We fit out halls where battery cells are charged and aged. We need a heavy-payload robot arm with a tray fork, on a covered linear floor track, to carry cell trays between the racks and cabinets on both sides of an aisle.

1. Quantity: 40 a year, for our own projects.
2. Payload: 260 kg at the tool face, fork included. The tool face follows ISO 9409-1-160-6-M10, which our other tools fit.
3. Trays: 836 mm wide, 748 mm deep, up to 150 kg loaded. They may be touched only within 70 mm of each corner, and must not slide off in an emergency stop.
4. Shelves: tray centres up to 3.0 m from the track's centreline, on either side. Tray undersides lie 0.9 to 3.3 m above the floor.
5. Travel: at least 18 m, covered in 15 s from standstill to standstill, loaded.
6. Accuracy: a tray comes down within 1 mm of its taught place.
7. Floor: track and cable supply fit a strip 2.0 m by 27 m. The concrete may be anchored into, and is out of level by up to 15 mm along the run.
8. Access: nothing rigid that is longer than 6.5 m or heavier than 2.5 t can be brought in.
9. Surroundings: indoors, 10 to 40 °C, three shifts. Dropped screws must not land on the guides.
10. Supply: 400 V three-phase, from a cabinet that may stand anywhere along one side.
11. Safety: ISO 10218. If the control fails at full speed and load, the track and the arm's three main axes must still be stopped mechanically.
12. Upkeep: three months between greasings of the track. Two fitters change any motor in two hours.
13. Cost: no more than €150,000 each, without cabinet and installation.

## Design

**What the shelves and the aisle fix**

The tray's centre lies 725 mm beyond the wrist centre (270 to the flange, 455 on the fork). A shelf at 3.0 m therefore puts the wrist 2,275 mm from the upright axis. Six axes let the fork stay level at every shelf.

For the track I add 18 m of travel, a 1.42 m carriage, 0.53 m of buffers and strikers, and 2 × 0.65 m to brake in. That is 21.3 m, so four bed sections of 5.88 m.

| Choice | Option | At the brief's limits | Result |
|---|---|---|---|
| Forearm drive | motor at the elbow | at full stretch, payload puts 260·9.81·3.0 = 7.7 kN m on the shoulder drive, rated 7.8 | loses |
| | crank and rear link from the shoulder | payload acts there as if hung at the elbow: 260·9.81·1.01 = 2.6 kN m | chosen |
| Balancing | counterweight | 7 kN m on a 0.8 m lever is 890 kg more to move | loses |
| | two spring cans | 7.0 kN m | chosen |
| Arm's height | base on the carriage | highest tray 3.19 m | loses |
| | on a riser, 842 above the floor | highest tray 3.65 m | chosen |
| Track drive | ball screw | over 20 m it whirls below 50 rpm; 40 mm lead needs 2,250 | loses |
| | rack and pinion | no limit from length | chosen |

**Each axis against its drive**

Masses are estimates: arm 1,800 kg, carriage and riser 900. With the payload, fork included, 2,960 kg moves.

| Axis | Asked at worst | Drive, rated / peak |
|---|---|---|
| Track | 2,960 kg · 2.5 m/s² = 7.4 kN | 7.5 / 14 kN at 1.5 m/s |
| J1, upright | no weight; about 6,500 kg m² to 100°/s in 1 s, 11 kN m | 4.9 / 12 kN m |
| J2, lower arm | at 75°, about 8 kN m of weight less 7 from the springs; most near 40°, 5.3 less 2.8 = 2.5 | 7.8 / 19.5 kN m |
| J3, forearm | payload 260·9.81·1.975 = 5.0, plus about 2 of its own | 7.8 / 19.5 kN m |
| J4, J5 | (150·0.725 + 25·0.4)·9.81 = 1.2 kN m, plus about 0.1 | 1.9 / 4.5 kN m |
| J6 | 260 kg at 0.2 m off the axis, 0.5 kN m | 1.0 / 2.4 kN m |

At 75° of lean each balancer pulls 26·308 + 32.5·228 = 15.4 kN on a lever of 0.228 m. Without the pair, J2 would stand at its rated torque before it moved anything.

With the forearm 69° off square, the link carries 7.0 / (0.4·cos 69°) = 49 kN at rest. At the drive's peak it carries 136 kN, or about 57 MPa in its 2,400 mm² web. Both ends run on paired taper rollers. The upper pin is held in two ears, because a pin held at one end would bend its aluminium seat.

A spherical roller bearing on the crank's stub carries the lower arm's right cheek, so both shoulder reducers share the tilting moment.

**Wrist and fork**

The three wrist motors sit behind the elbow and drive through nested tubes. At the wrist, their 47 kg would add 47·9.81·2.37 = 1.1 kN m and take J3 past its rating. The tubes slide on their keys with 2 mm free at each end; when both warm up by 40 K, the aluminium forearm grows 0.8 mm more than they do.

Two 30 mm square aluminium tines carry four acetal rests, which nest the tray with 1 mm to spare. Lips stand 14 to 20 mm above the rests' floors. A tray corner's 368 N, 125 mm beyond the brace, gives 10 MPa. J1 starts the tray at 1.75·3.0 = 5.2 m/s², more than acetal's friction holds, so it slides through its 1 mm of play. The lips must slope and centre it, yet be too steep for it to climb in an emergency stop, leaving the arm a share of the 1 mm that has to be worked out.

**A bed that comes in pieces**

Side beams are 200 × 8 square tube on feet every 790 mm. A guide block at 21 kN bends them 0.03 mm. Rails and rack lie against shoulders milled after welding, and their joints are staggered across the bed's dowelled splices. Jack screws level each foot. Sheet covers lie over rails and rack.

**When the control fails**

- Track: a switch trips 650 mm ahead. Two 3.5 kJ buffers then meet ½·2,960·1.5² = 3.3 kJ. A drive still pushing at its peak adds 14·0.075 = 1.1 over their stroke, 4.4 in all.
- J1: a pin pushes a slider 40 mm either way, so the full turn stays free. In an overrun a steel tube folds and, with the slider's friction on its rod, takes about 10.3 kJ, against 9.9 in the loaded arm. A drive still pushing at its peak adds 12·0.055/0.305 = 2.2 while the tube folds by 55 mm, 305 mm from the axis. All are estimates. The tube falls short: it needs a thicker wall, with a margin over the 12.1 kJ, and its pin and cradle must bear the higher force.
- J2 and J3: rubber buffers, not good for a full-speed crash. Hydraulic buffers or crush tubes must replace them, sized, seats included, for each axis at full speed and load with its drive at peak; their stroke may cost some swing.

**Forty a year**

The price aim decides for stock tube in the bed, milled only at its seats, over machined beams. It also decides for two motor sizes across seven axes and one motor-flange casting for both shoulders.

| Pieces | Material | Process and what it asks |
|---|---|---|
| Bed beams, cross members | S235 tube | sawn, welded; seats milled afterwards |
| Carriage plate, riser | S235 plate | flame, plasma or laser cut; seats milled |
| Base, turret, lower arm, crank, link | ductile iron | sand cast; draft, cores, machined seats |
| Upper arm, wrist housing, yoke | A356 | cored castings, T6; iron would weigh 2.6 times as much |
| Pins, quill, idler shafts | 42CrMo4 | turned, seats ground |
| Spur gears, spindle | 16MnCr5 | turned, gears hobbed, case hardened, ground |
| Balancer cans | S355 | sawn, turned, welded |
| Track covers, cable boxes | DC01 sheet | laser cut, bent |
| Fork; rests | 6061-T6; acetal | sawn, routed or laser cut, tines welded; milled |

Motors, reducers, rails, rack, buffers, bearings, lubricator and energy chain are bought.

**Cables and grease**

The chain is fixed near mid-track, which needs 13.7 m of it; fixed at one end it would need about 22. Twelve cables bend on a 150 mm radius. The arm's harness rises through the hollow J1 and climbs inside the lower arm. A 1.6 l lubricator feeds six guide blocks and a felt pinion, which greases the track's pinion.

**Building and servicing it**

Sections are set, spliced and levelled; then come rails, rack, carriage, riser and covers. The arm is built and wired on the floor and craned on against a locating bar. Each arm motor leaves through its own seat. The J1 motor lifts out still plugged in, on a spare loop of its leads.

**Check**

| Need | Verdict |
|---|---|
| 40 a year | met by processes without hard tooling beyond patterns |
| 260 kg; tool face | met at rest on every axis; J3 is closest, about 7.0 of 7.8 kN m; face met, six M10 on a 160 mm circle |
| Trays | met: rests reach 69 mm from a corner; holding in an emergency stop to be tested with the sloped lips |
| Shelves | met: up to 3.65 m; at 0.9 m the lower arm leans 55° of its 75° |
| Travel, time | met: 20.3 m between switches; 18 m in 12.6 s |
| 1 mm | missed: play in the rests can use up the whole 1 mm; the arm's own error to be tested; the rack's mesh is set by hand |
| Floor strip | met: 1.71 by 24.1 m, with the chain's bend at its farthest |
| Floor level | met: 20 mm of adjustment either way |
| Access | met: 5.88 m; arm about 1.8 t, section about 1.7 t |
| 10 to 40 °C; dropped screws | temperature missed for the 1 mm: over 30 K the forearm grows 1.705·0.0215·30 = 1.1 mm, and 20 m of rack up to 7; the controller must correct for both, which is then to be tested over three shifts; screws met by the covers |
| 400 V; cabinet's place | met; the cables from the chain's fixed end to the cabinet are laid on site |
| ISO 10218; mechanical stops | track met, 4.4 of 7 kJ; J1 missed, as its tube takes 10.3 of 12.1 kJ, and a thicker one is to be folded in a press; J2 and J3 missed at full speed, so ISO 10218 is not yet met |
| Greasing, motor change | to be tested; 18 ml a day is available for 90 days |
| €150,000 | not costed; quotes for castings and bought parts must settle it; served by stock tube, two motor sizes and the shared flange |

Weak spots, still open:

- The harness in J1 twists about 310° a metre and is a wearing part; its life has to be tested and a change interval set before release.
- The elbow loop bends to 50 mm where 62 is advised, and the track encoder's tail to 20 where 38 is. Both must be lengthened and led in wider bends.
- The upper arm is the hardest casting to feed, so its first pieces are X-rayed.

Open points, not yet in the model that follows:

- J2 and J3 stops, J1's tube: both hold up the arm's release.
- Sloped lips: they hold up only the fork.
- Wider cable bends, correction for heat: needed before the arm's release too.

design.py (build123d, millimetres) builds the pieces and their assembly, and ends with product, the parts list, where each made piece names the folder of its shop programs. Its other words: bodies: what moves as one, the first standing still; joins: how the copies of a body hold; joints: a tree, each at 0 in the pose drawn; stops: copies that meet at the end of a range; loops: pins that close a linkage; couples: gears, screws, belts and cables; followers: pushed along until they touch; springs: their two ends; order: each copy with the way it comes from, and how far; show: about six seconds of the product at work; stands: false if it is held, hung or bolted down; mounted: what a wall, door or bench holds; pushed: stays until it is moved on; yearly: how many are made in a year; spec: the ratings, loads, sizes and flows of such a product; drives: what moves each axis; tools: tool points with their payload; harnesses: wires and cables with their ends, holds and runs, cut to length; tolerances: datums, sizes and fits that matter, by piece. Part 1 of 6:

FILE: design.py
"""Six-axis parallel-link arm for 260 kg, with a tray fork, on a covered floor track."""
import math
from bisect import bisect
from collections import defaultdict, namedtuple
from contextlib import contextmanager
from functools import cache
from itertools import accumulate

from build123d import *


RIGHT, LEFT, BACK, FRONT, UP, DOWN = (1, 0, 0), (-1, 0, 0), (0, 1, 0), (0, -1, 0), (0, 0, 1), (0, 0, -1)
SIDES = (-1, 1)
PITCH = {3: 0.5, 4: 0.7, 5: 0.8, 6: 1, 8: 1.25, 10: 1.5, 12: 1.75, 16: 2, 18: 1, 20: 2.5}
CLEARANCE = {3: 3.4, 4: 4.5, 5: 5.5, 6: 6.6, 8: 9, 10: 11, 12: 13.5, 16: 17.5, 20: 22}
HEAD_SEAT = {5: 10, 6: 11, 8: 15, 10: 18, 12: 20, 16: 26, 20: 34}
SUNK_HEAD = 2.24  # ISO 10642: diameters across the head

# A set of like holes: mouths, direction, diameter, depth, screw size, thread length, counterbore (diameter, depth), reamed.
Holes = namedtuple("Holes", "spots way d depth screw thread seat reamed", defaults=(0, 0, None, False))


def tapped(spots, way, screw, length, through=False):
    return Holes(spots, way, round(screw - PITCH[screw], 1), length if through else length + 3 * PITCH[screw], screw, length)


def passing(spots, way, screw, depth, sunk=0):
    return Holes(spots, way, CLEARANCE[screw], depth, screw, 0, (HEAD_SEAT[screw], sunk) if sunk else None)


def grease_way(spots, way, depth):
    return Holes(spots, way, 5, depth, 6, 8)


def polar(radius, angle):
    return radius * math.cos(math.radians(angle)), radius * math.sin(math.radians(angle))


def ring(radius, count, first=None):
    return [polar(radius, (180 / count if first is None else first) + 360 * k / count) for k in range(count)]


def clusters(radius, middles, count, step):
    return [polar(radius, middle + step * (k - (count - 1) / 2)) for middle in middles for k in range(count)]


def row(count, pitch):
    return [pitch * (k - (count - 1) / 2) for k in range(count)]


def grid(us, vs):
    return [(u, v) for u in us for v in vs]


def shifted(spots, by):
    return [(u + by[0], v + by[1]) for u, v in spots]


def at_x(x, spots):
    return [(x, u, v) for u, v in spots]


def at_y(y, spots):
    return [(u, y, v) for u, v in spots]


def at_z(z, spots):
    return [(u, v, z) for u, v in spots]


def both_halves(half):
    return [*half, *((-p[0], *p[1:]) for p in reversed(half))]


def grooved(z, d, way=-1):
    """The steps of an O-ring's groove at z in a spigot, or with way 1 in a bore."""
    return (z, d + 2 * way * GROOVE_DEEP), (z + GROOVE_WIDE, d)


def oblong(u0, u1, v0, v1, radius=0):
    return [(u0, v0, radius), (u1, v0, radius), (u1, v1, radius), (u0, v1, radius)]


# ---------------------------------------------------------------- axes and pose
SHOULDER_OUT, SHOULDER_UP, LOWER_ARM, FOREARM_UP, FOREARM, WRIST_OUT = 370, 950, 1050, 200, 1705, 270
CRANK = 400
TURN, LEAN, RAISE, BEND = -4.5, 16, 14, 95  # J1; J2 back from upright; forearm above level; J5

# ---------------------------------------------------------------- bed (x across, y along, z from the floor)
SECTION, SECTIONS, BED_FRONT = 5880, 4, -2040
HALF = SECTION // 2
BED_BACK = BED_FRONT + SECTION * SECTIONS
BED_SIDE, BED_UNDER, BEAM, BEAM_WALL, MEMBER, MEMBER_WALL = 545, 60, 200, 8, 100, 6
BED_TOP, BED_INSIDE, PAN_LEVEL = BED_UNDER + BEAM, BED_SIDE - BEAM, BED_UNDER + MEMBER
MEMBER_PLACES = row(7, (SECTION - MEMBER) / 6)
FOOT_PLACES, FOOT_RISE = row(8, 790), 8
PAN_SHEET, PAN_UPSTAND, PAN_EDGES = 3, 40, (MEMBER / 2 + 1, BED_INSIDE - 1)  # with its edges turned up, a pan bears a fitter's 1 kN between two cross members at 80 MPa
PAN = [(PAN_EDGES[0], PAN_UPSTAND), *grid(PAN_EDGES, [0]), (PAN_EDGES[1], PAN_UPSTAND)]
PAN_SPOTS = (165, 225, 285)
PAN_HOLES = passing(at_z(PAN_SHEET, grid(PAN_SPOTS, row(2, HALF - MEMBER / 2))), DOWN, 6, PAN_SHEET)._replace(d=7.5)
MEMBER_HOLES = tapped(at_z(MEMBER / 2, both_halves(grid(PAN_SPOTS, row(2, MEMBER / 2)))), DOWN, 6, MEMBER_WALL, through=True)
PAD_PLATE, PAD_X, PAD = 20, 635, oblong(-90, 90, -140, 140, 5)
PAD_HOLES = Holes(at_z(PAD_PLATE, grid([35], row(2, 220))), DOWN, 18, PAD_PLATE)
FOOT_PLATE, FOOT = 20, [(0, -85), (130, -85, 30), (130, 85, 30), (0, 85)]
JACK, HOLD_DOWN, HOLD_DOWN_LONG = (88, -55), (88, 55), 130  # each foot stands on a jack screw, and a stud draws it down onto that
JACK_THREAD, JACK_LONG = tapped(at_z(FOOT_PLATE, [JACK]), DOWN, 20, FOOT_PLATE, through=True), 90
HOLD_DOWN_HOLE = passing(at_z(FOOT_PLATE, [HOLD_DOWN]), DOWN, 20, FOOT_PLATE)
PAD_THREAD = tapped(at_z(PAD_PLATE, shifted([HOLD_DOWN], (BED_SIDE - PAD_X, 0))), DOWN, 20, PAD_PLATE, through=True)
GUSSET_PLATE, GUSSET = 12, [(0, 0), (122, 0), (122, 15, 6), (70, 50, 60), (40, 110, 25), (0, 110)]
LUG_PLATE, LUG, LUG_SPOTS = 20, [(0, 4), (67, 4, 8), (67, 200, 8), (0, 200)], grid([35], [28, 98, 168])
LUG_HOLES = passing(at_z(LUG_PLATE, LUG_SPOTS), DOWN, 16, LUG_PLATE)
LUG_DOWEL = Holes([(35, 133, LUG_PLATE)], DOWN, 16, LUG_PLATE, reamed=True)  # reamed through both lugs of a splice, with the seats in line
END_PLATE, END = 20, both_halves([(612, 55, 8), (612, 264, 10), (545, 264, 10), (545, 398, 10)])
RAIL_X, BUFFER_LEVEL = 470, 354
BUFFER_LONG, BUFFER_STROKE, BUFFER_HEAD = 246, 75, 20
END_HOLES = tapped(at_z(END_PLATE, both_halves(shifted(LUG_SPOTS, (BED_SIDE, BED_UNDER)))), DOWN, 16, END_PLATE, through=True)
END_BUFFER_HOLES = Holes(at_z(END_PLATE, grid(row(2, 2 * RAIL_X), [BUFFER_LEVEL])), DOWN, 30.5, END_PLATE)
END_DRAINS, END_DRAIN = Holes(at_z(END_PLATE, grid(row(2, 380), [146])), DOWN, 10, END_PLATE), (12, 22)
BUFFER_PLUG = [(-6, 52), (0, 30), (END_PLATE - 0.5, 0)], []
BUFFER_PLUG_HOLE = tapped([(0, 0, END_PLATE - 0.5)], DOWN, 12, 15)
SEAT_BAR, SEAT_HIGH, SEAT_LONG = 30, 24, HALF - 2  # the milled land leaves a shoulder, against which rail or rack is set
SEAT_TOP = BED_TOP + SEAT_HIGH
RAIL_SEAT = (BED_SIDE - RAIL_X - 120, BED_SIDE - RAIL_X)
RAIL_WIDE, RAIL_HIGH, BLOCK_HIGH, BLOCK_WIDE, BLOCK_LONG = 45, 38, 70, 86, 170  # size 45 profile rail, ISO 12090-1
RAIL_PITCH = 105
RAIL_SPOTS = grid([0], row(HALF // RAIL_PITCH, RAIL_PITCH))
RAIL_HOLES = {long: passing(at_z(RAIL_HIGH, grid([0], row(long // RAIL_PITCH, RAIL_PITCH))), DOWN, 12, RAIL_HIGH, 17) for long in (HALF, HALF // 2)}
RAIL_SEAT_HOLES = tapped(at_z(SEAT_HIGH, RAIL_SPOTS), DOWN, 12, SEAT_HIGH, through=True)
BLOCK_SPOTS = grid(row(2, 60), row(2, 80))
BLOCK_HOLES = tapped(at_z(BLOCK_HIGH, BLOCK_SPOTS), DOWN, 12, 19)
COVER_SPOTS, COVER_SHEET, COVER_TOP, COVER_WIDE = grid(row(4, 900), [14]), 2.5, 412, 138
RAIL_SEAT_SIDE_HOLES = tapped(at_x(RAIL_SEAT[1], COVER_SPOTS), LEFT, 6, 14)
EDGE_COVER = [(RAIL_SEAT[1] - COVER_WIDE, COVER_TOP - COVER_SHEET - BED_TOP), (RAIL_SEAT[1], COVER_TOP - COVER_SHEET - BED_TOP), (RAIL_SEAT[1], 3)]
EDGE_COVER_HOLES = passing(at_x(RAIL_SEAT[1] + COVER_SHEET, COVER_SPOTS), LEFT, 6, COVER_SHEET)._replace(d=7.5)
RACK_PITCH, RACK_TEETH, RACK_BAR, RACK_BACK, PINION_TEETH = 15, 98, 40, -20, 26
RACK_MODULE, RACK_LONG = RACK_PITCH / math.pi, RACK_PITCH * RACK_TEETH
RACK_LINE = RACK_BACK + RACK_BAR - RACK_MODULE
RACK_SEAT, RACK_SCREW_X, RACK_SCREW_PITCH = (-30, 20), -6, RACK_LONG // 6
RACK_SPOTS = grid([RACK_SCREW_X], row(HALF // RACK_SCREW_PITCH, RACK_SCREW_PITCH))
RACK_HOLES = {long: passing(at_z(RACK_BAR, grid([RACK_SCREW_X], row(long // RACK_SCREW_PITCH, RACK_SCREW_PITCH))), DOWN, 10, RACK_BAR, 11) for long in (RACK_LONG, RACK_LONG // 2)}
RACK_SEAT_HOLES = tapped(at_z(SEAT_HIGH, RACK_SPOTS), DOWN, 10, SEAT_HIGH, through=True)
STRIP_SPOTS, STRIP_TOP = grid(row(3, 1225), [14]), 70
RACK_SEAT_SIDE_HOLES = tapped(at_x(RACK_SEAT[0], STRIP_SPOTS), RIGHT, 6, 14)
RACK_COVER = [(-26, STRIP_TOP), (-RACK_SEAT[0], STRIP_TOP), (-RACK_SEAT[0], 4)]
RACK_COVER_HOLES = passing(at_x(COVER_SHEET - RACK_SEAT[0], STRIP_SPOTS), LEFT, 6, COVER_SHEET)._replace(d=7.5)
OVERRUN = 650  # a flag trips its switch so far before the buffers: 150 for relays and brake to close, and 455 on the brake alone from full speed
FLAG_BAR, FLAG_LONG = (20, 70), OVERRUN + BUFFER_STROKE + 25  # the switch stays tripped to the end of the buffers' stroke
DATUM, DATUM_D, DATUM_LONG = (-175, -1470), 12, 143  # the track's zero is gauged from this pin, which stands on a cross member of its own, clear of the pan
DATUM_WAY = Holes([(-DATUM[0], BED_FRONT + HALF / 2 - DATUM[1], PAN_SHEET)], DOWN, 26, PAN_SHEET)

# ---------------------------------------------------------------- energy chain
CHAIN_X, CHAIN_WIDE, CHAIN_HIGH, CHAIN_PITCH, CHAIN_RADIUS, CHAIN_BAND = 865, 190, 64, 91, 150, 14
TRAY_LEVEL, TRAY_SHEET, TRAY_PITCH, TRAYS, TUBE, TUBE_WALL = 188, 2, HALF // 2, 7, 50, 5
TRAY_ARM_LONG, TRAY_ARM_PLACES = 440, range(600 - HALF, HALF, TRAY_PITCH)
TRAY_WIDE, TRAY_HIGH, TRAY_LONG = CHAIN_WIDE + 10, 36, TRAY_PITCH - 2  # a shallow channel, in which the lower run lies open; the upper run glides on the lower
TRAY = both_halves([(-TRAY_WIDE / 2, TRAY_HIGH), (-TRAY_WIDE / 2, 0)])
TRAY_NOSE = 300  # the front length runs on past the first arm, to just behind the chain's bend; in the last of the travel the links' stops carry what stands over its end
TRAY_END, TRAY_SCREWS, TRAY_LAP = BED_FRONT + HALF + TRAY_ARM_PLACES[0] + TRAYS * TRAY_PITCH, row(2, 110), 11  # the tray ends under the chain's fixed end
TRAY_HOLES = passing(at_z(TRAY_SHEET, grid(TRAY_SCREWS, row(2, TRAY_PITCH - 2 * TRAY_LAP))), DOWN, 6, TRAY_SHEET)
FRONT_TRAY_HOLES = TRAY_HOLES._replace(spots=[(x, y + TRAY_NOSE / 2, z) for x, y, z in TRAY_HOLES.spots])
TRAY_ARM_HOLES = tapped(at_z(TUBE / 2, shifted(grid(TRAY_SCREWS, row(2, 2 * TRAY_LAP)), (CHAIN_X - BED_SIDE, 0))), DOWN, 6, TUBE_WALL, through=True)
CHAIN_LOW, CHAIN_TOP, CHAIN_TURN, CHAIN_FIXED, CHAIN_MOVING = TRAY_LEVEL + TRAY_SHEET + CHAIN_HIGH / 2, 668, -1760, TRAY_END - 40, 770
CHAIN_SAG = [(CHAIN_TURN, CHAIN_LOW + 2 * CHAIN_RADIUS), (-1700, CHAIN_LOW + 2 * CHAIN_RADIUS, 600), (-640, 368, 3000), (620, CHAIN_TOP, 500), (CHAIN_MOVING + 30, CHAIN_TOP)]
# Diameters of the chain's cables, from the left: one screened cable to each motor, so that the thickest bends on more than 7.5 diameters
CHAIN_CABLES = {"J1": 15.5, "J2": 15.5, "J4": 10.5, "J3": 15.5, "J5": 10.5, "J6": 10.5, "earth": 5, "trunk": 11, "track": 15.5, "track encoder": 7.5, "switch 1": 5, "switch 2": 5}
CHAIN_GAP, CHAIN_ANCHOR, CHAIN_PIN = 2, 3, 16
CHAIN_FILL = sum(d + CHAIN_GAP for d in CHAIN_CABLES.values())
CHAIN_LANES = {name: edge - (d + CHAIN_GAP + CHAIN_FILL) / 2 for (name, d), edge in zip(CHAIN_CABLES.items(), accumulate(d + CHAIN_GAP for d in CHAIN_CABLES.values()))}
ROLLER_D, ROLLER_POST_PLATE, ROLLER_POST = 50, 10, [(-20, 0), (20, 0), (20, 125, 4), (-20, 125, 4)]  # beyond the tray, the chain's upper run rides on rollers
ROLLER_UP, ROLLER_POST_BEVEL = TRAY_SHEET + CHAIN_HIGH - ROLLER_D / 2, 6  # the bevels lead the links in between the posts
GLIDE_FROM = 1000  # from here on the upper run comes down on the lower, and like posts beside the tray keep it there
ROLLER_AXLE, ROLLER_STUB = 8, 20  # the threaded ends of its axle drop into slots in the posts
ROLLER_SLOT = oblong(*row(2, CLEARANCE[ROLLER_AXLE]), ROLLER_UP - ROLLER_AXLE / 2, 2 * ROLLER_POST[2][1], 3)

# ---------------------------------------------------------------- carriage and riser
DECK_THICK, DECK_LAND, DECK_SIDE, DECK_FRONT, DECK_BACK = 40, 5, 525, -590, 830
DECK_SHOULDERS = (BLOCK_WIDE / 2 + 1 - RAIL_X, RAIL_X - BLOCK_WIDE / 2)  # the right blocks are set against theirs, and the left ones follow their rail
DECK_UNDER = SEAT_TOP + BLOCK_HIGH - DECK_LAND
DECK_TOP = DECK_UNDER + DECK_THICK
BLOCK_PLACES = grid(row(2, 2 * RAIL_X), [-470, 120, 710])
DRIVE = (RACK_LINE + RACK_MODULE * PINION_TEETH / 2, 660)
DRIVE_BORE, PINION_KEY = 163, 14  # the gearbox shifts in this bore and on its screws, to set the mesh
PINION_LEVEL = SEAT_TOP + 3
TRACK_PINION = [(0, RACK_MODULE * (PINION_TEETH + 2)), (38, 80), (55, 0)], [(0, 49.96), (55, 0)]  # steps (z, diameter from there on) outside and inside
GEARBOX_OUTPUT = [(PINION_LEVEL - DECK_TOP, 50), (PINION_LEVEL - DECK_TOP + 55, 70), (10.2, 158), (54.8, 0)], [(PINION_LEVEL - DECK_TOP, 0), (20, 24.4), (54.8, 0)]
GEARBOX_INPUT = [(20.5, 24), (55.2, 60), (130, 0)], [(20.5, 0), (61, 34.96), (130, 0)]
RISER_PLATE, RISER_SEAT, RISER_RIM, RISER_WALL, RISER_SIDE, RISER_END, BASE_LEVEL = 25, 24, 460, 15, 297, 415, 842
RISER_HIGH = BASE_LEVEL - DECK_TOP - RISER_PLATE - RISER_SEAT
RISER_FOOT, RISER_TOP, RISER_OPENING = oblong(-375, 375, -505, 505, 10), oblong(-430, 430, -445, 445, 10), 400
RISER_SPOTS = grid(row(2, 690), row(5, 225)) + grid(row(3, 245), row(2, 940))
RISER_FOOT_HOLES = passing(at_z(RISER_PLATE, RISER_SPOTS), DOWN, 16, RISER_PLATE)
RISER_HAND_HOLE = Holes([(0, 0, 0)], UP, RISER_OPENING, RISER_PLATE)
GEARBOX_SPOTS, GEARBOX_HIGH = grid(row(2, 180), row(2, 180)), 140
# The lubricator hangs by its back plate on an angle, which a triangular gusset braces in front; their x runs to the left from the angle's heel
OILER, OILER_SHEET, OILER_LONG, OILER_ANGLE = (-302, 712), 8, 216, [(0, 230), (0, 0), (100, 0)]
OILER_GUSSET = [(0, 0), (100, 0), (100, 28), (122, 34, 4), (OILER_SHEET, 230), (0, 230)]  # its toe stands over the edge cover
OILER_SPOTS, OILER_EARS, OILER_BACK = grid([60], row(2, 170)), grid(row(2, 176), [205]), 5
OILER_FOOT_HOLES = passing(at_z(OILER_SHEET, OILER_SPOTS), DOWN, 10, OILER_SHEET)
OILER_THREADS = tapped(at_x(OILER_SHEET, OILER_EARS), LEFT, 8, OILER_SHEET, through=True)
OILER_HOLES = passing(at_x(OILER_SHEET + OILER_BACK, OILER_EARS), LEFT, 8, OILER_BACK)
OILER_OUT, OILER_HALF, OILER_UNDER, OILER_RIM, OILER_TOP = 114, 72, 36, 176, 290
OILER_TIE = (10 - OILER_LONG / 2, 45)
OILER_TIE_HOLE = passing(at_x(OILER_SHEET, [OILER_TIE]), LEFT, 8, OILER_SHEET)
OILER_PORTS = at_y(-OILER_HALF - 10, grid([62, 32], [OILER_RIM + 52]))
FELT, FELT_WIDE, TEE_HALF, TEE_LEVEL = (DRIVE[0] + RACK_MODULE * PINION_TEETH, DRIVE[1]), 35, 14, 7
TEE_SPOTS = [*shifted(BLOCK_PLACES, (0, -72)), FELT]  # over the top port of each guide block, and over the felt pinion's hollow axle
POST, POST_PLATE, POST_FOOT = (325, CHAIN_MOVING), 10, oblong(-60, 60, -55, 55, 8)
POST_SPOTS = grid(row(2, 92), row(2, 82))
POST_FOOT_HOLES = passing(at_z(POST_PLATE, POST_SPOTS), DOWN, 10, POST_PLATE)
SHELF_PLATE, SHELF = 8, oblong(-115, 115, -60, 150, 8)
SHELF_SPOTS = grid(row(2, 208), [0])
SHELF_HOLES = tapped(at_z(SHELF_PLATE, SHELF_SPOTS), DOWN, 6, SHELF_PLATE, through=True)
CHAIN_HOLES = [passing(at_z(CHAIN_LOW - CHAIN_HIGH / 2 + CHAIN_ANCHOR, grid(TRAY_SCREWS, [TRAY_END - TRAY_LAP])), DOWN, 6, CHAIN_ANCHOR),
               passing(at_z(CHAIN_TOP - CHAIN_HIGH / 2 + 6, shifted(SHELF_SPOTS, (0, CHAIN_MOVING))), DOWN, 6, 6)]
BOOM_LEVEL, BOOM_LONG = CHAIN_TOP - CHAIN_HIGH / 2 - SHELF_PLATE - TUBE / 2, 650
BOOM_GUSSET = [(0, 0), (110, 0), (110, 12), (12, 110), (0, 110)]
POST_LONG = BOOM_LEVEL - TUBE / 2 - DECK_TOP - POST_PLATE
SWITCHES, SWITCH_D, SWITCH_GAP, SWITCH_UP = grid(row(2, 760), [555]), 18, 3, 24  # the left one watches the front end, the right one the back
SWITCH_DOWN = DECK_TOP - BED_TOP - FLAG_BAR[1] - SWITCH_GAP
SWITCH_THREAD = tapped([(0, 0, 0)], UP, SWITCH_D, 5, through=True)
STRIKER_PLATE, STRIKER, STRIKER_SPOTS = 20, oblong(-45, 45, -20, DECK_THICK), grid(row(2, 62), [22])  # meets the whole head of a buffer
STRIKER_HOLES = passing(at_z(STRIKER_PLATE, STRIKER_SPOTS), DOWN, 10, STRIKER_PLATE)
DECK_EDGE_HOLES = [tapped(at_y(y, both_halves(shifted(STRIKER_SPOTS, (RAIL_X, 0)))), way, 10, 24) for y, way in ((DECK_FRONT, BACK), (DECK_BACK, FRONT))]
DECK_BLOCK_HOLES = passing(at_z(DECK_THICK, [s for place in BLOCK_PLACES for s in shifted(BLOCK_SPOTS, place)]), DOWN, 12, DECK_THICK, 13)
DECK_HOLES = [DECK_BLOCK_HOLES, tapped(at_z(DECK_THICK, RISER_SPOTS), DOWN, 16, DECK_THICK, through=True),
              tapped(at_z(DECK_THICK, shifted(GEARBOX_SPOTS, DRIVE)), DOWN, 16, DECK_THICK, through=True),
              tapped(at_z(DECK_THICK, shifted(POST_SPOTS, POST) + shifted([(-x, y) for x, y in OILER_SPOTS], OILER)), DOWN, 10, 20),
              Holes(at_z(DECK_THICK, SWITCHES), DOWN, SWITCH_D + 0.5, DECK_THICK), tapped([(*FELT, 0)], UP, 12, 18), grease_way(at_z(DECK_THICK, TEE_SPOTS), DOWN, DECK_THICK)]

# ---------------------------------------------------------------- servo motors: frame, length, bolt circle, screw, spigot, shaft, shaft length, key
Motor = namedtuple("Motor", "frame long circle screw spigot shaft reach key")
LARGE, SMALL, MOTOR_FLANGE = Motor(174, 262, 200, 12, 114.3, 35, 78, 10), Motor(142, 200, 165, 10, 110, 24, 58, 8), 18
LARGE_SPOTS = ring(LARGE.circle / 2, 4)
MOTOR_SHOULDER, MOTOR_SHAFT_THREAD = 6, tapped([(0, 0, -LARGE.reach)], UP, 8, 19)  # the shaft's shoulder before the flange; a large motor's tapped centre hole, DIN 332
GEARBOX_HOLES = tapped(at_z(GEARBOX_HIGH, LARGE_SPOTS), DOWN, 12, 22)
GEARBOX_FOOT_HOLES = passing(at_z(20, GEARBOX_SPOTS), DOWN, 16, 20)
MODULE, BACKLASH, TIGHT, KEY_PLAY, SPIGOT_PLAY, SPIGOT_DEEP = 2.5, 0.2, 0.03, 0.05, 0.05, 8  # the spur gears run at up to 20 m/s, so their flanks are ground after hardening
SNUG, SHRUNK, FORCED = 0.016, 0.026, 0.04  # interference of a k5 bearing seat; of an m5 seat or an N7 housing; of a P7 housing or a large gear
GLUED = 0.04  # play of a seat that is set in retaining compound
LIGHT, SLIDING = 0.01, 0.03  # interference of a ball bearing on a k5 seat or in a K7 housing; play of a ground spigot in a honed tube
CORD, GROOVE_DEEP, GROOVE_WIDE = 3, 2.35, 4  # O-rings, ISO 3601: squeezed by 21%
LEAD_ANGLE, RING_LEAD, SEAL_LEAD = 20, 2.5, 1.2  # lead-ins: their length where an O-ring or a lip slides on, and where a seal is pressed in
IDLER_SEAL, WHEEL_SEAL, EYE_SEAL = (56, 72, 8), (55, 72, 8), (50, 62, 7)  # shaft, bore, width, DIN 3760
MOTOR_SPIGOT = 5
MOTOR_SEAT = MOTOR_SPIGOT + GROOVE_DEEP  # each motor has its own shaft seal, and its spigot squeezes an O-ring on the floor of its seat

# ---------------------------------------------------------------- base (z from its underside)
BASE_FLANGE, BASE_HIGH = 48, 220
BASE_PLAN = both_halves([(160, -388, 20), (352, -350, 40), (388, -160, 20), (388, 160, 20), (352, 350, 40), (160, 388, 20)])
BASE_CONE = [(0, 0), (345, 0), (345, BASE_FLANGE), (268, 205, 20), (262, BASE_HIGH), (0, BASE_HIGH)]
BASE_ROOM = [(0, 0), (325, 0), (326, BASE_FLANGE, 30), (262, 180, 15), (205, 180), (205, BASE_HIGH), (0, BASE_HIGH)]
BASE_RIB, BASE_RIB_ANGLES = [(335, 40), (440, 40), (440, 56), (268, 208), (262, 195)], [a + d for a in (45, 135, 225, 315) for d in (-6, 6)]
BASE_LOW_RIB, BASE_LOW_RIB_ANGLES = [(335, 40), (392, 40), (392, 56), (268, 208), (262, 195)], [-22, 22, 158, 202, 246, 294]
BASE_SPOTS = grid(row(2, 440), row(2, 690)) + grid(row(2, 710), row(2, 420))
BASE_HOLES = passing(at_z(BASE_FLANGE, BASE_SPOTS), DOWN, 20, BASE_FLANGE, 2)
BASE_EYE_HOLES = tapped(at_z(BASE_FLANGE, grid(row(2, 630), row(2, 624))), DOWN, 20, 36)._replace(seat=(44, 1))  # the arm is slung from four eye bolts; the rear two then come out
PANEL_Y, PANEL_SIDE, PANEL_LOW, PANEL_HIGH, PANEL_SHEET = 430, 190, 25, 205, 4
PANEL_MIDDLE = (PANEL_LOW + PANEL_HIGH) / 2
PANEL_SPOTS = grid(row(3, 178), [PANEL_LOW + 11, PANEL_HIGH - 11])
PANEL_OPENING = oblong(22 - PANEL_SIDE, PANEL_SIDE - 22, PANEL_LOW + 25, PANEL_HIGH - 27, 15)
BASE_PANEL_HOLES = tapped(at_y(PANEL_Y, PANEL_SPOTS), FRONT, 6, 14)
# A box on the left opens into the base: with its lid off, the harness is tied and greased where it turns up into J1
HATCH_X, HATCH_HALF, HATCH_LOW, HATCH_HIGH = -418, 72, 36, 176
HATCH, HATCH_OPENING = oblong(-HATCH_HALF, HATCH_HALF, HATCH_LOW, HATCH_HIGH, 8), oblong(18 - HATCH_HALF, HATCH_HALF - 18, HATCH_LOW + 18, HATCH_HIGH - 18, 20)
HATCH_SPOTS = grid(row(2, 2 * HATCH_HALF - 22), [HATCH_LOW + 11, HATCH_HIGH - 11])
BASE_HATCH_HOLES = tapped(at_x(HATCH_X, HATCH_SPOTS), RIGHT, 6, 14)
HATCH_HOLES = passing(at_z(PANEL_SHEET, HATCH_SPOTS), DOWN, 6, PANEL_SHEET)
PANEL_HOLES = passing(at_z(PANEL_SHEET, PANEL_SPOTS), DOWN, 6, PANEL_SHEET)
# J1 stop: from either side, a pin under the turret pushes a slider along a rod, until one of its two tubes meets the end of a cradle on the base, just over a degree past the range.
# In an overrun the tube folds up and, with the slider's friction on its rod, stops the loaded arm from full speed
STOP_PIN_D, STOP_PIN_SEAT, STOP_PIN_PROUD, DOG = 36, 56, 32, (0, -305)
STOP_PIN = [(-STOP_PIN_SEAT, STOP_PIN_D + FORCED), (STOP_PIN_PROUD, 0)], []
SLIDER_PLATE, SLIDER_HALF, SLIDER_NOSE, SLIDER_TRAVEL, CRUSH_TUBE = 60, 30, 15, 40, (50, 3, 82)  # tube: diameter, wall, length
CRUSH_STARTERS = [Holes([(*polar(CRUSH_TUBE[0] / 2, angle), CRUSH_TUBE[2] - 12)], (*polar(-1, angle), 0), 10, CRUSH_TUBE[0]) for angle in (0, 90)]  # the first fold starts at these holes
SLIDER = both_halves([(SLIDER_NOSE, -70, 4), (SLIDER_NOSE, -SLIDER_HALF, 5), (SLIDER_HALF, -SLIDER_HALF), (SLIDER_HALF, SLIDER_HALF)])
STOP_AXIS, STOP_ROD_D = (355, BASE_HIGH + 0.5 + SLIDER_PLATE / 2), 40  # y, z; the pad under the slider keeps it from turning
STOP_PAD, CRADLE_HALF, CRADLE_TOP = oblong(-112, 112, 240, 378, 15), 190, 280
CRADLE, CRADLE_ROOM = oblong(-CRADLE_HALF, CRADLE_HALF, 295, 418, 8), oblong(-153.5, 153.5, 200, 394, 12)
STOP_ROD = [(2 - CRADLE_HALF, STOP_ROD_D - 0.1), (CRADLE_HALF - 2, 0)], []
SLIDER_BORE = Holes([(SLIDER_HALF, 0, SLIDER_PLATE / 2)], LEFT, STOP_ROD_D, 2 * SLIDER_HALF)
STOP_ROD_SPOTS = row(2, 340)
STOP_ROD_HOLES = tapped([(0, STOP_ROD_D / 2, z) for z in STOP_ROD_SPOTS], FRONT, 8, 16)
CRADLE_HOLES = passing(at_z(CRADLE_TOP, grid(STOP_ROD_SPOTS, STOP_AXIS[:1])), DOWN, 8, 14)
LOCATOR, LOCATOR_Y = (310, 30, 20), -404
LOCATOR_HOLES = passing(at_z(LOCATOR[2], grid(row(2, 240), [0])), DOWN, 10, LOCATOR[2], 11)
RISER_TOP_HOLES = [tapped(at_z(RISER_SEAT, BASE_SPOTS), DOWN, 20, RISER_SEAT, through=True),
                   tapped(at_z(RISER_SEAT, grid(row(2, 240), [LOCATOR_Y])), DOWN, 10, RISER_SEAT, through=True)]

# ---------------------------------------------------------------- reducers: steps (z, diameter) outside and inside
J1_HIGH, PIPE_SEAT, J1_RING = 105, 100, 405
J1_CLOCK = 30  # the J1 motor stands so far round from the back, clear of the rear link
J1_CASE = [(-8, 409.9), (0, 510), (100, 0)], [(-8, 380), (20, 420), (100, 0)]
J1_CARRIER = [(-6, 379), (20.5, 419), (J1_HIGH, 0)], [(-6, PIPE_SEAT), *grooved(40, PIPE_SEAT, 1), (60, 151), (J1_HIGH, 0)]
J1_INPUT = [(61, 150), (J1_HIGH + 4, 130), (J1_HIGH + 32, 0)], [(61, 106), (J1_HIGH + 32, 0)]
J1_CASE_SPOTS, J1_CARRIER_SPOTS = ring(234, 16), clusters(180, [J1_CLOCK + a for a in (30, 150, 270)], 5, 11)
J1_CASE_HOLES = passing(at_z(100, J1_CASE_SPOTS), DOWN, 16, 100, 24)
J1_CARRIER_HOLES = tapped(at_z(J1_HIGH, J1_CARRIER_SPOTS), DOWN, 16, 32)
BASE_RING_HOLES = tapped(at_z(BASE_HIGH, J1_CASE_SPOTS), DOWN, 16, 40, through=True)
J1_RATIO, J1_WHEEL, J1_PINION = 52.5, 96, 28
J1_MOTOR = polar(MODULE * (J1_WHEEL + J1_PINION) / 2, 90 + J1_CLOCK)
CENTRE_GEAR = [(0, MODULE * (J1_WHEEL + 2)), (26, 0)], [(0, 129.95), (26, 0)]
# The J1 pinion slides onto the motor's shaft and key; a cap in its recess and a countersunk screw, at 10 N m with thread locker, hold it against the shaft's shoulder
J1_PINION_LONG, J1_PINION_RECESS, PINION_CAP_D, PINION_CAP_THICK = 76, 3.5, 46, 5
J1_PINION_BLANK = [(0, MODULE * (J1_PINION + 2)), (28, 56), (J1_PINION_LONG, 0)], [(0, PINION_CAP_D + 0.5), (J1_PINION_RECESS, LARGE.shaft + SLIDING), (J1_PINION_LONG, 0)]
PINION_CAP = [(0, PINION_CAP_D), (PINION_CAP_THICK, 0)], []
PINION_CAP_HOLE, PINION_CAP_SINK = passing([(0, 0, PINION_CAP_THICK)], DOWN, MOTOR_SHAFT_THREAD.screw, PINION_CAP_THICK), SUNK_HEAD * MOTOR_SHAFT_THREAD.screw
CABLE_PIPE = [(0, PIPE_SEAT - GLUED), (75, 99.2), (155, PIPE_SEAT - GLUED), (180, 0)], [(0, 90), (180, 0)]  # it centres the turret on the carrier

DISC_X, CHEEK_IN, CHEEK_OUT = 155, 197, 277
J2_LONG, J2_PILOT, J2_PILOT_SEAT = CHEEK_OUT - DISC_X, 250, 13
J2_CASE = [(-6, 369.9), (0, 444), (38, 384), (112, 0)], [(-6, 0), (2, 320), (20, 340), (112, 0)]
J2_CARRIER = [(2.5, 319), (20.5, 339), (J2_LONG, J2_PILOT - SPIGOT_PLAY), *grooved(J2_LONG + 5, J2_PILOT - SPIGOT_PLAY), (J2_LONG + 12, 0)], [(2.5, 41), (J2_LONG + 12, 0)]
J2_CASE_SPOTS, J2_CARRIER_SPOTS = ring(207, 24), clusters(148, (0, 120, 240), 6, 11)
J2_CASE_HOLES = passing(at_z(38, J2_CASE_SPOTS), DOWN, 12, 38, 13)
J2_CARRIER_HOLES = tapped(at_z(J2_LONG, J2_CARRIER_SPOTS), DOWN, 16, 30)
J2_RATIO = 185
J2_SPIGOT, J4_SPIGOT, J5_SPIGOT, J6_SPIGOT, NOSE_SEAT, J6_SEAT = 370, 210, 222, 170, 48, 27

J4_FACE, J4_LONG, J4_PILOT = 390, 75, 5  # behind the wrist centre
J4_CASE = [(-45, 209.9), (0, 276), (68, 0)], [(-45, 190), (10, 224), (68, 0)]
J4_CARRIER = [(-43, 189), (10.5, 223), (J4_LONG, 89.93), (J4_LONG + J4_PILOT, 0)], [(-43, 80.1), (-10.1, 100.1), (20.1, 81), (J4_LONG + J4_PILOT, 0)]
J4_TUBE_SEAT, J5_TUBE_SEAT, TUBE_SEAT_LONG = 68.5, 45.5, 61  # the honed ends of the drive tubes
J4_INPUT = [(-100, J4_TUBE_SEAT - SLIDING), (-55, 80), (-10, 100), (20, 0)], [(-100, 58), (20, 0)]
J4_CASE_SPOTS, J4_CARRIER_SPOTS = ring(125, 12), ring(94, 16)
J4_CASE_HOLES = passing(at_z(68, J4_CASE_SPOTS), DOWN, 10, 68, 11)
J4_CARRIER_HOLES = tapped(at_z(J4_LONG, J4_CARRIER_SPOTS), DOWN, 12, 24)

J5_FACE, J5_BAND, NOSE_TOP = 128, 45, 92  # above the wrist centre; the carrier stands on the wrist housing, and the case turns with the yoke
J5_PILOT, J5_PILOT_SEAT, J5_RING, J5_END_WALL = 90, 24, 205, 35  # the end wall of the case bears the tip of the input shaft
J5_CASE = [(-30, 221.9), (0, 280), (J5_BAND, 0)], [(-30, 206), (25, 190), (J5_END_WALL, 40.1), (J5_BAND, 0)]
J5_CARRIER = [(-58, J5_PILOT - SPIGOT_PLAY), *grooved(-48, J5_PILOT - SPIGOT_PLAY), (NOSE_TOP - J5_FACE, 205), (24.5, 189), (J5_END_WALL - 1, 0)], \
             [(-58, 50.1), (-0.1, 70.1), (30.1, 41), (J5_END_WALL - 1, 0)]
J5_INPUT = [(31 - J5_FACE, 42 + TIGHT), (48 - J5_FACE, 50), (0, 70), (30, 40), (J5_BAND - 1, 0)], []
J5_CLUSTER_R, J5_CLUSTER_STEP, J5_CLUSTERS = 86, 17, {20: 3, 160: 3, 270: 4}  # the middle of each cluster, and its screws
J5_CLUSTER_SPOTS = {middle: clusters(J5_CLUSTER_R, [middle], count, J5_CLUSTER_STEP) for middle, count in J5_CLUSTERS.items()}
J5_CASE_SPOTS, J5_CARRIER_SPOTS, J5_COVER_SPOTS = ring(127, 12), sum(J5_CLUSTER_SPOTS.values(), []), ring(112, 12, 0)
J5_CASE_HOLES = passing(at_z(J5_BAND, J5_CASE_SPOTS), DOWN, 10, J5_BAND, 11)
J5_COVER_THREADS = tapped(at_z(J5_BAND, J5_COVER_SPOTS), DOWN, 6, 14)
J5_CARRIER_HOLES = tapped(at_z(NOSE_TOP - J5_FACE, J5_CARRIER_SPOTS), UP, 12, 24)
J5_COVER = [(0, 242), (16, 0)], [(0, 200), (8, 0), (16, 0)]
J5_COVER_HOLES = passing(at_z(16, J5_COVER_SPOTS), DOWN, 6, 16, 4)
J5_COVER_PLUG = tapped([(0, 0, 16)], DOWN, 6, 8, through=True)

J6_FACE, J6_LONG = 188, 58  # out from the wrist centre
J6_CASE = [(-26, 169.9), *grooved(-12, 169.9), (0, 254), (52, 0)], [(-26, 150), (8, 190), (52, 0)]
J6_CARRIER = [(-24, 149), (8.5, 189), (J6_LONG, 99.95), (J6_LONG + 6, 0)], [(-24, 25.1), (9.9, 45.1), (40.1, 0), (J6_LONG + 6, 0)]
J6_CASE_SPOTS, J6_CARRIER_SPOTS = clusters(109, (90,), 11, 27), ring(80, 6, 15)
J6_CASE_HOLES = passing(at_z(52, J6_CASE_SPOTS), DOWN, 10, 52, 11)
J6_CARRIER_HOLES = tapped(at_z(J6_LONG, J6_CARRIER_SPOTS), DOWN, 12, 24)
WRIST_RATIO, J6_RATIO = 81, 121

# ---------------------------------------------------------------- turret (z from the base's underside, front toward -y)
TURRET_UNDER, TURRET_FLOOR, TURRET_WALL, TURRET_BACK, TURRET_LIP, CHEEK_R, CHEEK_BORE = BASE_HIGH + J1_HIGH, 385, 16, 295, 598, 278, 450
J1_MOTOR_LEVEL, CHEEK_SEAT, LUG_UNDER, GEAR_ROOF = 410, 10, 283, 363
TURRET_SOLE = 32  # the sole leads the arm's tilting moment into the floor on the J1 carrier, and goes on up the chin, under the buffers' posts
LIP_BEAM = oblong(-560, -480, 548, 582, 6)  # behind the lip, it leads the thrust of the J2 buffers to both side walls
J1_PAD_LEVEL, J1_WAY, J1_COLLAR, J1_BOSS = 404, 90, 126, 32  # the J1 motor stands on a collar and four bosses
TURRET_CHIN = [(TURRET_BACK, 690), (TURRET_BACK, 335), (-335, 335), (-532, 425)]
TURRET_FACET = [(105, -532, 425), (273, -400, 365), (273, -574, 610)]
TURRET_CORNER = [(277, 150, 335), (170, TURRET_BACK, 335), (277, 150, 600)]
TURRET_RIB = [(265, 340), (340, 340, 8), (340, 850, 30), (265, 900)]
TURRET_WINDOW, TURRET_LUG = oblong(-47, 47, 480, 538, 14), oblong(-100, 100, -335, -275, 10)
LUG_LIP, LUG_MARK, LUG_LIP_THICK = oblong(-92, 92, -341, -320, 5), oblong(-40, 40, -366, -320, 5), 12  # the tongue bears the J1 zero mark
TURRET_PORT, PORT_D, CRANK_STOP, CRANK_POST = (-190, 640), 56, (112, -455, 610), 56
# Buffers on the turret stop J2 both ways and J3 upward, 5 degrees past their ranges; J3 downward ends on the lower arm's fold buffer.
POST_PLACES = (CRANK_STOP[0], -128)  # the left one, for J2 backward
POST_BUFFERS = [(CRANK_STOP, FRONT), *(((x, CRANK_STOP[1] + CRANK_POST, CRANK_STOP[2]), BACK) for x in POST_PLACES)]
STOP_ANGLE, STOP_RADIUS, STOP_D, STOP_LONG, STOP_PLACES = 64, 352, 50, 28, (-74, 0)
DOG_SEAT = Holes([(*DOG, LUG_UNDER)], UP, STOP_PIN_D, STOP_PIN_SEAT)
MARK_HOLES = tapped(at_y(-SHOULDER_OUT - CHEEK_R - 5, shifted(grid([-225], row(2, 52)), (0, SHOULDER_UP))), BACK, 6, 10)
TURRET_FLOOR_HOLES = passing(at_z(TURRET_FLOOR, J1_CARRIER_SPOTS), DOWN, 16, TURRET_FLOOR - TURRET_UNDER)
TURRET_MOTOR_HOLES = tapped(at_z(J1_MOTOR_LEVEL, shifted(ring(LARGE.circle / 2, 4, 45 + J1_CLOCK), J1_MOTOR)), DOWN, 12, 22)
TURRET_GREASE = grease_way(at_z(TURRET_FLOOR, [(85, -65), (-100, -35)]), DOWN, 24)
CHEEK_SPOTS = [s for s in ring(246, 24, 0) if abs(s[0]) > 10]

CHEEK_HOLES = [tapped(at_x(side * CHEEK_OUT, shifted(CHEEK_SPOTS, (-SHOULDER_OUT, SHOULDER_UP))), (-side, 0, 0), 16, 32) for side in SIDES]
LIFT_X, LIFT_SPOTS = 295, grid([-450, -130], [580])
LIFT_HOLES = [tapped(at_x(side * LIFT_X, LIFT_SPOTS), (-side, 0, 0), 16, LIFT_X - CHEEK_OUT + 4 + TURRET_WALL, through=True) for side in SIDES]
# The rear box holds the spare loop of the J1 motor's leads, with which that motor is lifted out of the turret still plugged in
REAR_BOX_SHEET, REAR_BOX_LONG = 3, 654
REAR_BOX = [(0, 0), (166, 0), (205, 150), (110, 275), (-55, 235), (-62, 150)]  # up, back
REAR_BOX_LID = [(204.5, 152.6), *REAR_BOX[3:], (-2.8, 1.9)]  # its inner edges meet those of the box, for corner seams
REAR_BOX_LOW, REAR_BOX_SPOTS, REAR_BAR_PLATE, REAR_BAR = 500, grid([50], row(2, 280)), 12, oblong(30, 70, -170, 170, 4)
REAR_BOX_HOLES = passing(at_z(0, REAR_BOX_SPOTS), UP, 8, REAR_BOX_SHEET)
REAR_BAR_HOLES = tapped(at_z(0, REAR_BOX_SPOTS), UP, 8, REAR_BAR_PLATE, through=True)
REAR_STAY, REAR_STAY_WALLS = 12, [REAR_BOX[1:3], REAR_BOX_LID[:2], REAR_BOX_LID[1:3], REAR_BOX_LID[3:]]  # a square bar along the middle of each of these walls takes the ends' screws
REAR_STAYS = [Pos((a[0] + b[0]) / 2, (a[1] + b[1]) / 2) * Rot(0, 0, math.degrees(math.atan2(b[1] - a[1], b[0] - a[0]))) * Pos(0, REAR_BOX_SHEET + REAR_STAY / 2) for a, b in REAR_STAY_WALLS]
REAR_STAY_HOLES = [tapped([(0, 0, side * REAR_BOX_LONG / 2)], (0, 0, -side), 6, 14) for side in SIDES]
REAR_END_HOLES = passing(at_z(REAR_BOX_SHEET, [tuple(stay.position)[:2] for stay in REAR_STAYS]), DOWN, 6, REAR_BOX_SHEET)
REAR_MOUTH, REAR_MOUTH_SIZE, REAR_LANES = (124, -95), (40, 110), (-70, -120)  # up and across; where the leads go in and out
REAR_TONGUE, REAR_TONGUE_UP = oblong(-12, 12, 0, 100), 95
TURRET_BOX_HOLES = passing(at_y(TURRET_BACK - TURRET_WALL, [(x, REAR_BOX_LOW + up) for up, x in REAR_BOX_SPOTS]), BACK, 8, TURRET_WALL)
FLANGE_R, FLANGE_RIM, FLANGE_HUB, FLANGE_HIGH, FLANGE_PAD = 266, 24, 46, 115, 186
# A shoulder reducer's input gear slides onto the motor's shaft and key; a screw through it, at 25 N m with thread locker, holds it against the shaft's shoulder
J2_INPUT_TIP, J2_INPUT_FLOOR, J2_INPUT_END = 2.3, J2_LONG + FLANGE_HIGH - LARGE.reach - 1, J2_LONG + FLANGE_HIGH - MOTOR_SHOULDER
J2_INPUT = [(J2_INPUT_TIP, 40), (150, 56), (J2_INPUT_END, 0)], [(J2_INPUT_TIP, 0), (J2_INPUT_FLOOR, LARGE.shaft + SLIDING), (J2_INPUT_END, 0)]
J2_INPUT_HOLE = passing([(0, 0, J2_INPUT_TIP)], UP, MOTOR_SHAFT_THREAD.screw, J2_INPUT_FLOOR - J2_INPUT_TIP, 12)
BALANCER_X, BALANCER_UP = 388, 228
# Each balancer eye runs between two bronze thrust washers (bore, outside, thickness), one on the pin's shoulder and one under its cap
EYE_WASHER, EYE_WIDE, EYE_FACING, EYE_PLAY, EYE_SEAL_SUNK = (EYE_SEAL[0], 72, 2), 58, 76, 0.4, 0.5
EYE_SHOULDER = (EYE_WIDE + EYE_PLAY) / 2 + EYE_WASHER[2]
FLANGE_RIM_HOLES = passing(at_z(FLANGE_RIM, CHEEK_SPOTS), DOWN, 16, FLANGE_RIM, 1.5)
FLANGE_HUB_HOLES = passing(at_z(FLANGE_HUB, J2_CARRIER_SPOTS), DOWN, 16, FLANGE_HUB, 1.5)
FLANGE_MOTOR_HOLES = tapped(at_z(FLANGE_HIGH, LARGE_SPOTS), DOWN, 12, 22)
FLANGE_BOSS, ANCHOR_SEAT = 56, 45
ANCHOR_FLOOR, FLANGE_SPIGOT = 30, (396, CHEEK_BORE - 0.1, 5)  # spigot: inside, outside, height
FLANGE_ROOM = [(0, -5), (84, -5), (78, 55, 20), (40, 82), (40, FLANGE_HIGH), (0, FLANGE_HIGH)]
FLANGE_GREASE = grease_way([(0, side * 108, FLANGE_HUB) for side in SIDES], DOWN, FLANGE_HUB)
ANCHOR_PIN = [(ANCHOR_FLOOR + 1, ANCHOR_SEAT + 0.05), (FLANGE_BOSS, 76), (BALANCER_X - CHEEK_OUT - EYE_SHOULDER, EYE_SEAL[0]), (BALANCER_X - CHEEK_OUT - 21, 46), (BALANCER_X - CHEEK_OUT - 20, 40 + SNUG), (BALANCER_X - CHEEK_OUT + 20, 0)], []
ANCHOR_THREAD = tapped([(0, 0, ANCHOR_PIN[0][0][0])], UP, 16, 30)  # a screw from behind draws the pin's collar onto its boss
ANCHOR_HOLES = passing(at_z(-FLANGE_SPIGOT[2], grid([0], row(2, 2 * BALANCER_UP))), UP, 16, ANCHOR_FLOOR + FLANGE_SPIGOT[2], 22)

# ---------------------------------------------------------------- lower arm (z from the shoulder axis)
# z; the left flank's x in front, x and y of its ridge, and x behind; the right flank's x; y in front and behind
LOWER_ARM_ROWS = [(-70, -132, -290, -70, -270, 72, -260, 90), (100, -132, -290, -70, -270, 72, -290, 95), (230, -138, -286, -70, -264, 80, -300, 95), (310, -148, -262, -70, -244, 112, -298, 90),
                  (420, -162, -236, -65, -226, 188, -290, 80), (530, -174, -234, -60, -226, 238, -275, 70), (680, -188, -236, -50, -230, 252, -238, 66), (850, -202, -240, -35, -234, 252, -170, 78),
                  (960, -212, -243, -20, -238, 250, -118, 88), (LOWER_ARM, -218, -246, -10, -242, 248, -94, 94)]
LOWER_ARM_CORNER, LOWER_ARM_RIDGE, CRANK_SWEEP = 34, 120, 648
FLARE_IN, FLARE_CLEAR, FLARE_ANGLES = 140, 291, (126, 215)  # the flank's foot flares out over the turret's left cheek, and is cut back to clear the cheek and its sloping back
LOWER_ARM_WALL, DISC_R, DISC_THICK, EAR_IN, EAR_OUT, EAR_R, CROTCH = 13, 255, 48, 150, 256, 100, 943
LOWER_ARM_PAD = [(-270, 105), (-318, 125, 8), (-322, 205, 8), (-280, 240)]
BACK_LUG = [polar(235, -10), (*polar(368, -10), 6), (*polar(368, -1), 20), polar(235, 22)]  # meets the turret's left post
MARK_LUG = [polar(240, 122), (*polar(290, 123), 5), (*polar(290, 129), 5), polar(240, 130)]
# Buffers on the lower arm's back meet the crank's boss with the forearm folded, and the link with it stretched: degrees from square
FOLDED, STRETCHED, FOLD_BUFFER_X, STRETCH_BUFFER_UP = 63, 70, 120, 570
# The right cheek carries the lower arm on the crank's stub, so that both shoulder reducers share its tilting moment
HUB_BEARING, HUB_R, HUB_IN, HUB_FACE, ARM_CHEEK_R, ARM_CHEEK_IN = (80, 140, 40), 93, 39, 85, 240, 57
LOWER_ARM_HORN = [(-80, 1040), (75, 1040), (40, 1290, 20), (-30, 1290, 20)]
HORN_ROOM, EAR_BOSS = [(-53, 1100), (52, 1100), (27, 1275, 12), (-18, 1275, 12)], 124
PRONG_ROOM = [(168, 860, 0), (198, 860, 0), (206, 960, 20), (206, 1040, 0), (168, 1040, 0)]
LOWER_ARM_PEG = (-160, 670)
SCOOP_HALF, SCOOP_DEEP = 140, 110  # a shallow hollow in front takes the folded forearm
SCOOP_ROWS = [(640, -260, 2.2), (760, -192, 2.4), (820, -152, 2.8), (880, -108, 3.4), (943, -47, 4), (1000, -20, 4), (1080, -10, 4)]  # z, y of its floor, fullness
CROTCH_ROOF = [(-260, CROTCH), (-23, CROTCH, 20), (110, 630)]  # clears the stretched forearm
CROTCH_WINDOW = [(-41, 810), (60, 852), (60, 970), (-41, 970)]
DISC_DISH = [(0, 0), (176, 0), (166, 28, 10), (0, 28)]
ELBOW_SEAT, EAR_SEAT, ELBOW_SPOTS, ELBOW_HALF = 85, 66, ring(60, 6), 125
Taper, ROLLERS = namedtuple("Taper", "bore outside wide cone cup corner roller angle lean apex reach"), 20
ELBOW_BEARING = Taper(70, 125, 26.25, 24, 21, 2, 12.9, 15.996, 14.144, -179.922, 199.5)  # ISO 355 30214
LINK_BEARING = Taper(65, 100, 23, 23, 17.5, 1.5, 8.2, 16, 14.57, -147.9, 164)  # ISO 355 32013
EYE_BEARING = (40, 62, 40)  # bore, outside, width
DISC_HOLES = tapped(at_x(-DISC_X, J2_CASE_SPOTS), RIGHT, 12, 26)
EAR_HOLES = [tapped(at_x(side * EAR_OUT, shifted(ELBOW_SPOTS, (0, LOWER_ARM))), (-side, 0, 0), 10, 22) for side in SIDES]
SHIELD, SHIM = 0.3, 0.5  # the shims are chosen to preload each pair of taper bearings
ELBOW_PIN = [(ELBOW_HALF - 26, ELBOW_BEARING.bore + SNUG), (ELBOW_HALF + SHIELD + SHIM, ELBOW_SEAT - 0.04), (EAR_OUT, 146), (EAR_OUT + 14, EYE_WASHER[1]), (BALANCER_X - EYE_SHOULDER, EYE_SEAL[0]),
             (BALANCER_X - 21, 46), (BALANCER_X - 20, EYE_BEARING[0] + SNUG), (BALANCER_X + 20, 0)], []
ELBOW_PIN_HOLES = passing(at_z(EAR_OUT + 14, ELBOW_SPOTS), DOWN, 10, 14)
PIN_CAP = [(0, 46), (1, EYE_SEAL[0]), (EYE_SHOULDER - EYE_BEARING[2] / 2, EYE_WASHER[1]), (19, 0)], [(0, 13.5), (19, 0)]

# ---------------------------------------------------------------- crank and rear link
CRANK_IN, CRANK_WAY, CRANK_BOSS, LINK_THICK, LINK_EYE, LINK_HALF = 90, 40, 136, 64, 64, 38
CRANK_STUB = [(0, HUB_FACE - HUB_BEARING[2]), ((HUB_BEARING[0] - SLIDING) / 2, HUB_FACE - HUB_BEARING[2]), ((HUB_BEARING[0] - SLIDING) / 2, HUB_FACE + 3),
              (75, HUB_FACE + 3), (85, CRANK_IN + 8), (0, CRANK_IN + 8)]  # the bearing slides on it
LINK_X = CRANK_IN - 4 - LINK_THICK / 2
CRANK_ARM = [(120, -205), (290, -62, 80), (CRANK + 20, -62), (CRANK + 20, 62), (290, 62, 80), (120, 205)]
CRANK_LUG = [(-215, 110), (-268, 168, 8), (-222, 226, 8), (-150, 195)]
CRANK_STEP = [polar(235, 150), polar(280, 150), (*polar(280, 159), 4), polar(235, 160)]
LINK_SEAT, LINK_SPOTS, LINK_ROOT, LINK_SHOULDER = 80, ring(52, 8), 1.2, LINK_X + LINK_THICK / 2 + SHIELD
CLEVIS_IN, CLEVIS_OUT, LINK_END, LINK_TIP = -24, 185, LINK_X - LINK_THICK / 2 - SHIELD - SHIM, (-12, 60)  # the upper pin goes on into the inner ear of a clevis
LINK_BOSSES = {"Link pin": DISC_X, "Upper link pin": CLEVIS_OUT}  # the faces under their flanges: the seat in aluminium is the longer
CRANK_HOLES = tapped(at_x(DISC_X, J2_CASE_SPOTS), LEFT, 12, 26)._replace(depth=DISC_X - CRANK_IN - 3)  # drilled through
LINK_PIN_THREADS = {name: tapped(at_x(face, shifted(LINK_SPOTS, (CRANK, 0))), LEFT, 10, 26) for name, face in LINK_BOSSES.items()}
LINK_PINS = {name: ([*tip, (LINK_END, LINK_BEARING.bore + SNUG), (LINK_SHOULDER, LINK_SEAT + FORCED), (face, 124), (face + 14, 0)], [])
             for (name, face), tip in zip(LINK_BOSSES.items(), ([], [(LINK_TIP[0], LINK_TIP[1] - SLIDING)]))}
LINK_PIN_HOLES = {name: passing(at_z(face + 14, LINK_SPOTS), DOWN, 10, 14) for name, face in LINK_BOSSES.items()}
LINK_CAP = [(0, 78), (3, 96), (14, 0)], [(0, 13.5), (14, 0)]
# The sleeve clamps the upper pin's bearings as the cap does the lower one's, and carries its tip in the inner ear without drawing the ears together.
# It centres on the pin, and retaining compound fills its play in the ear
LINK_SLEEVE = [(CLEVIS_IN - 2, LINK_SEAT - 0.15), (LINK_END, 0)], [(CLEVIS_IN - 2, 13.5), LINK_TIP, (LINK_END, 0)]
LINK_GREASE = [grease_way(at_x(0, shifted([polar(LINK_EYE, angle)], (0, z))), (0, *polar(-1, angle)), 20) for z, angle in ((0, 145), (LOWER_ARM, 215))]

# ---------------------------------------------------------------- balancers (z from the upper pivot): insides
CAN_D, CAN_WALL, CAN_TOP, CAN_END, CAN_LID, EYE_PLATE = 250, 4, -95, -705, 18, 60
CAN_BORE = CAN_D - 2 * CAN_WALL
CAN_HEAD = [(-18, CAN_BORE - 0.6), (-14, CAN_D), (0, 0)], []
CAN_RING = [(0, CAN_D), (12, CAN_BORE - 0.6), (24, 0)], [(0, 208), (24, 0)]
CAN_TUBE = CAN_TOP - 14 - (CAN_END + CAN_LID + 12)
CAN_SPOTS, GLAND_SPOTS = ring(112, 6, 0), ring(36, 4, 0)
ROD_D, ROD_LONG, ROD_FROM, STUD_LONG = 35, 570, 78, 65
SPRINGS = {"Outer spring": (19, 182, 11.5, 620), "Inner spring": (16, 130, 13.5, 520)}  # wire, outside, active coils, free length; wound right and left hand
SPRING_STEPS = dict(zip(SPRINGS, (0, 10)))  # each is centred on a step of cap and piston, and the inner one stands on the outer one's
OUTER_PILOT, INNER_PILOT = (outside - 2 * wire - 1 for wire, outside, *_ in SPRINGS.values())
CAN_CAP = [(0, CAN_D), (CAN_LID, 207.9), (CAN_LID + 8, OUTER_PILOT), (CAN_LID + 8 + SPRING_STEPS["Inner spring"], INNER_PILOT), (48, 70), (80, 0)], [(0, ROD_D + 4), (50, ROD_D + 2), (80, 0)]
CAN_RING_HOLES = tapped(at_z(0, CAN_SPOTS), UP, 8, 24, through=True)
CAN_CAP_HOLES = passing(at_z(0, CAN_SPOTS), UP, 8, CAN_LID, 6)
CAN_CAP_THREADS = tapped(at_z(0, GLAND_SPOTS), UP, 6, 12)
CAN_VENT = Holes([(0, 97, 0)], UP, 5, CAN_LID + 8)
GLAND = [(-6, 88), (0, 0)], [(-6, ROD_D + 1), (0, 0)]
GLAND_HOLES = passing(at_z(-6, GLAND_SPOTS), UP, 6, 6)
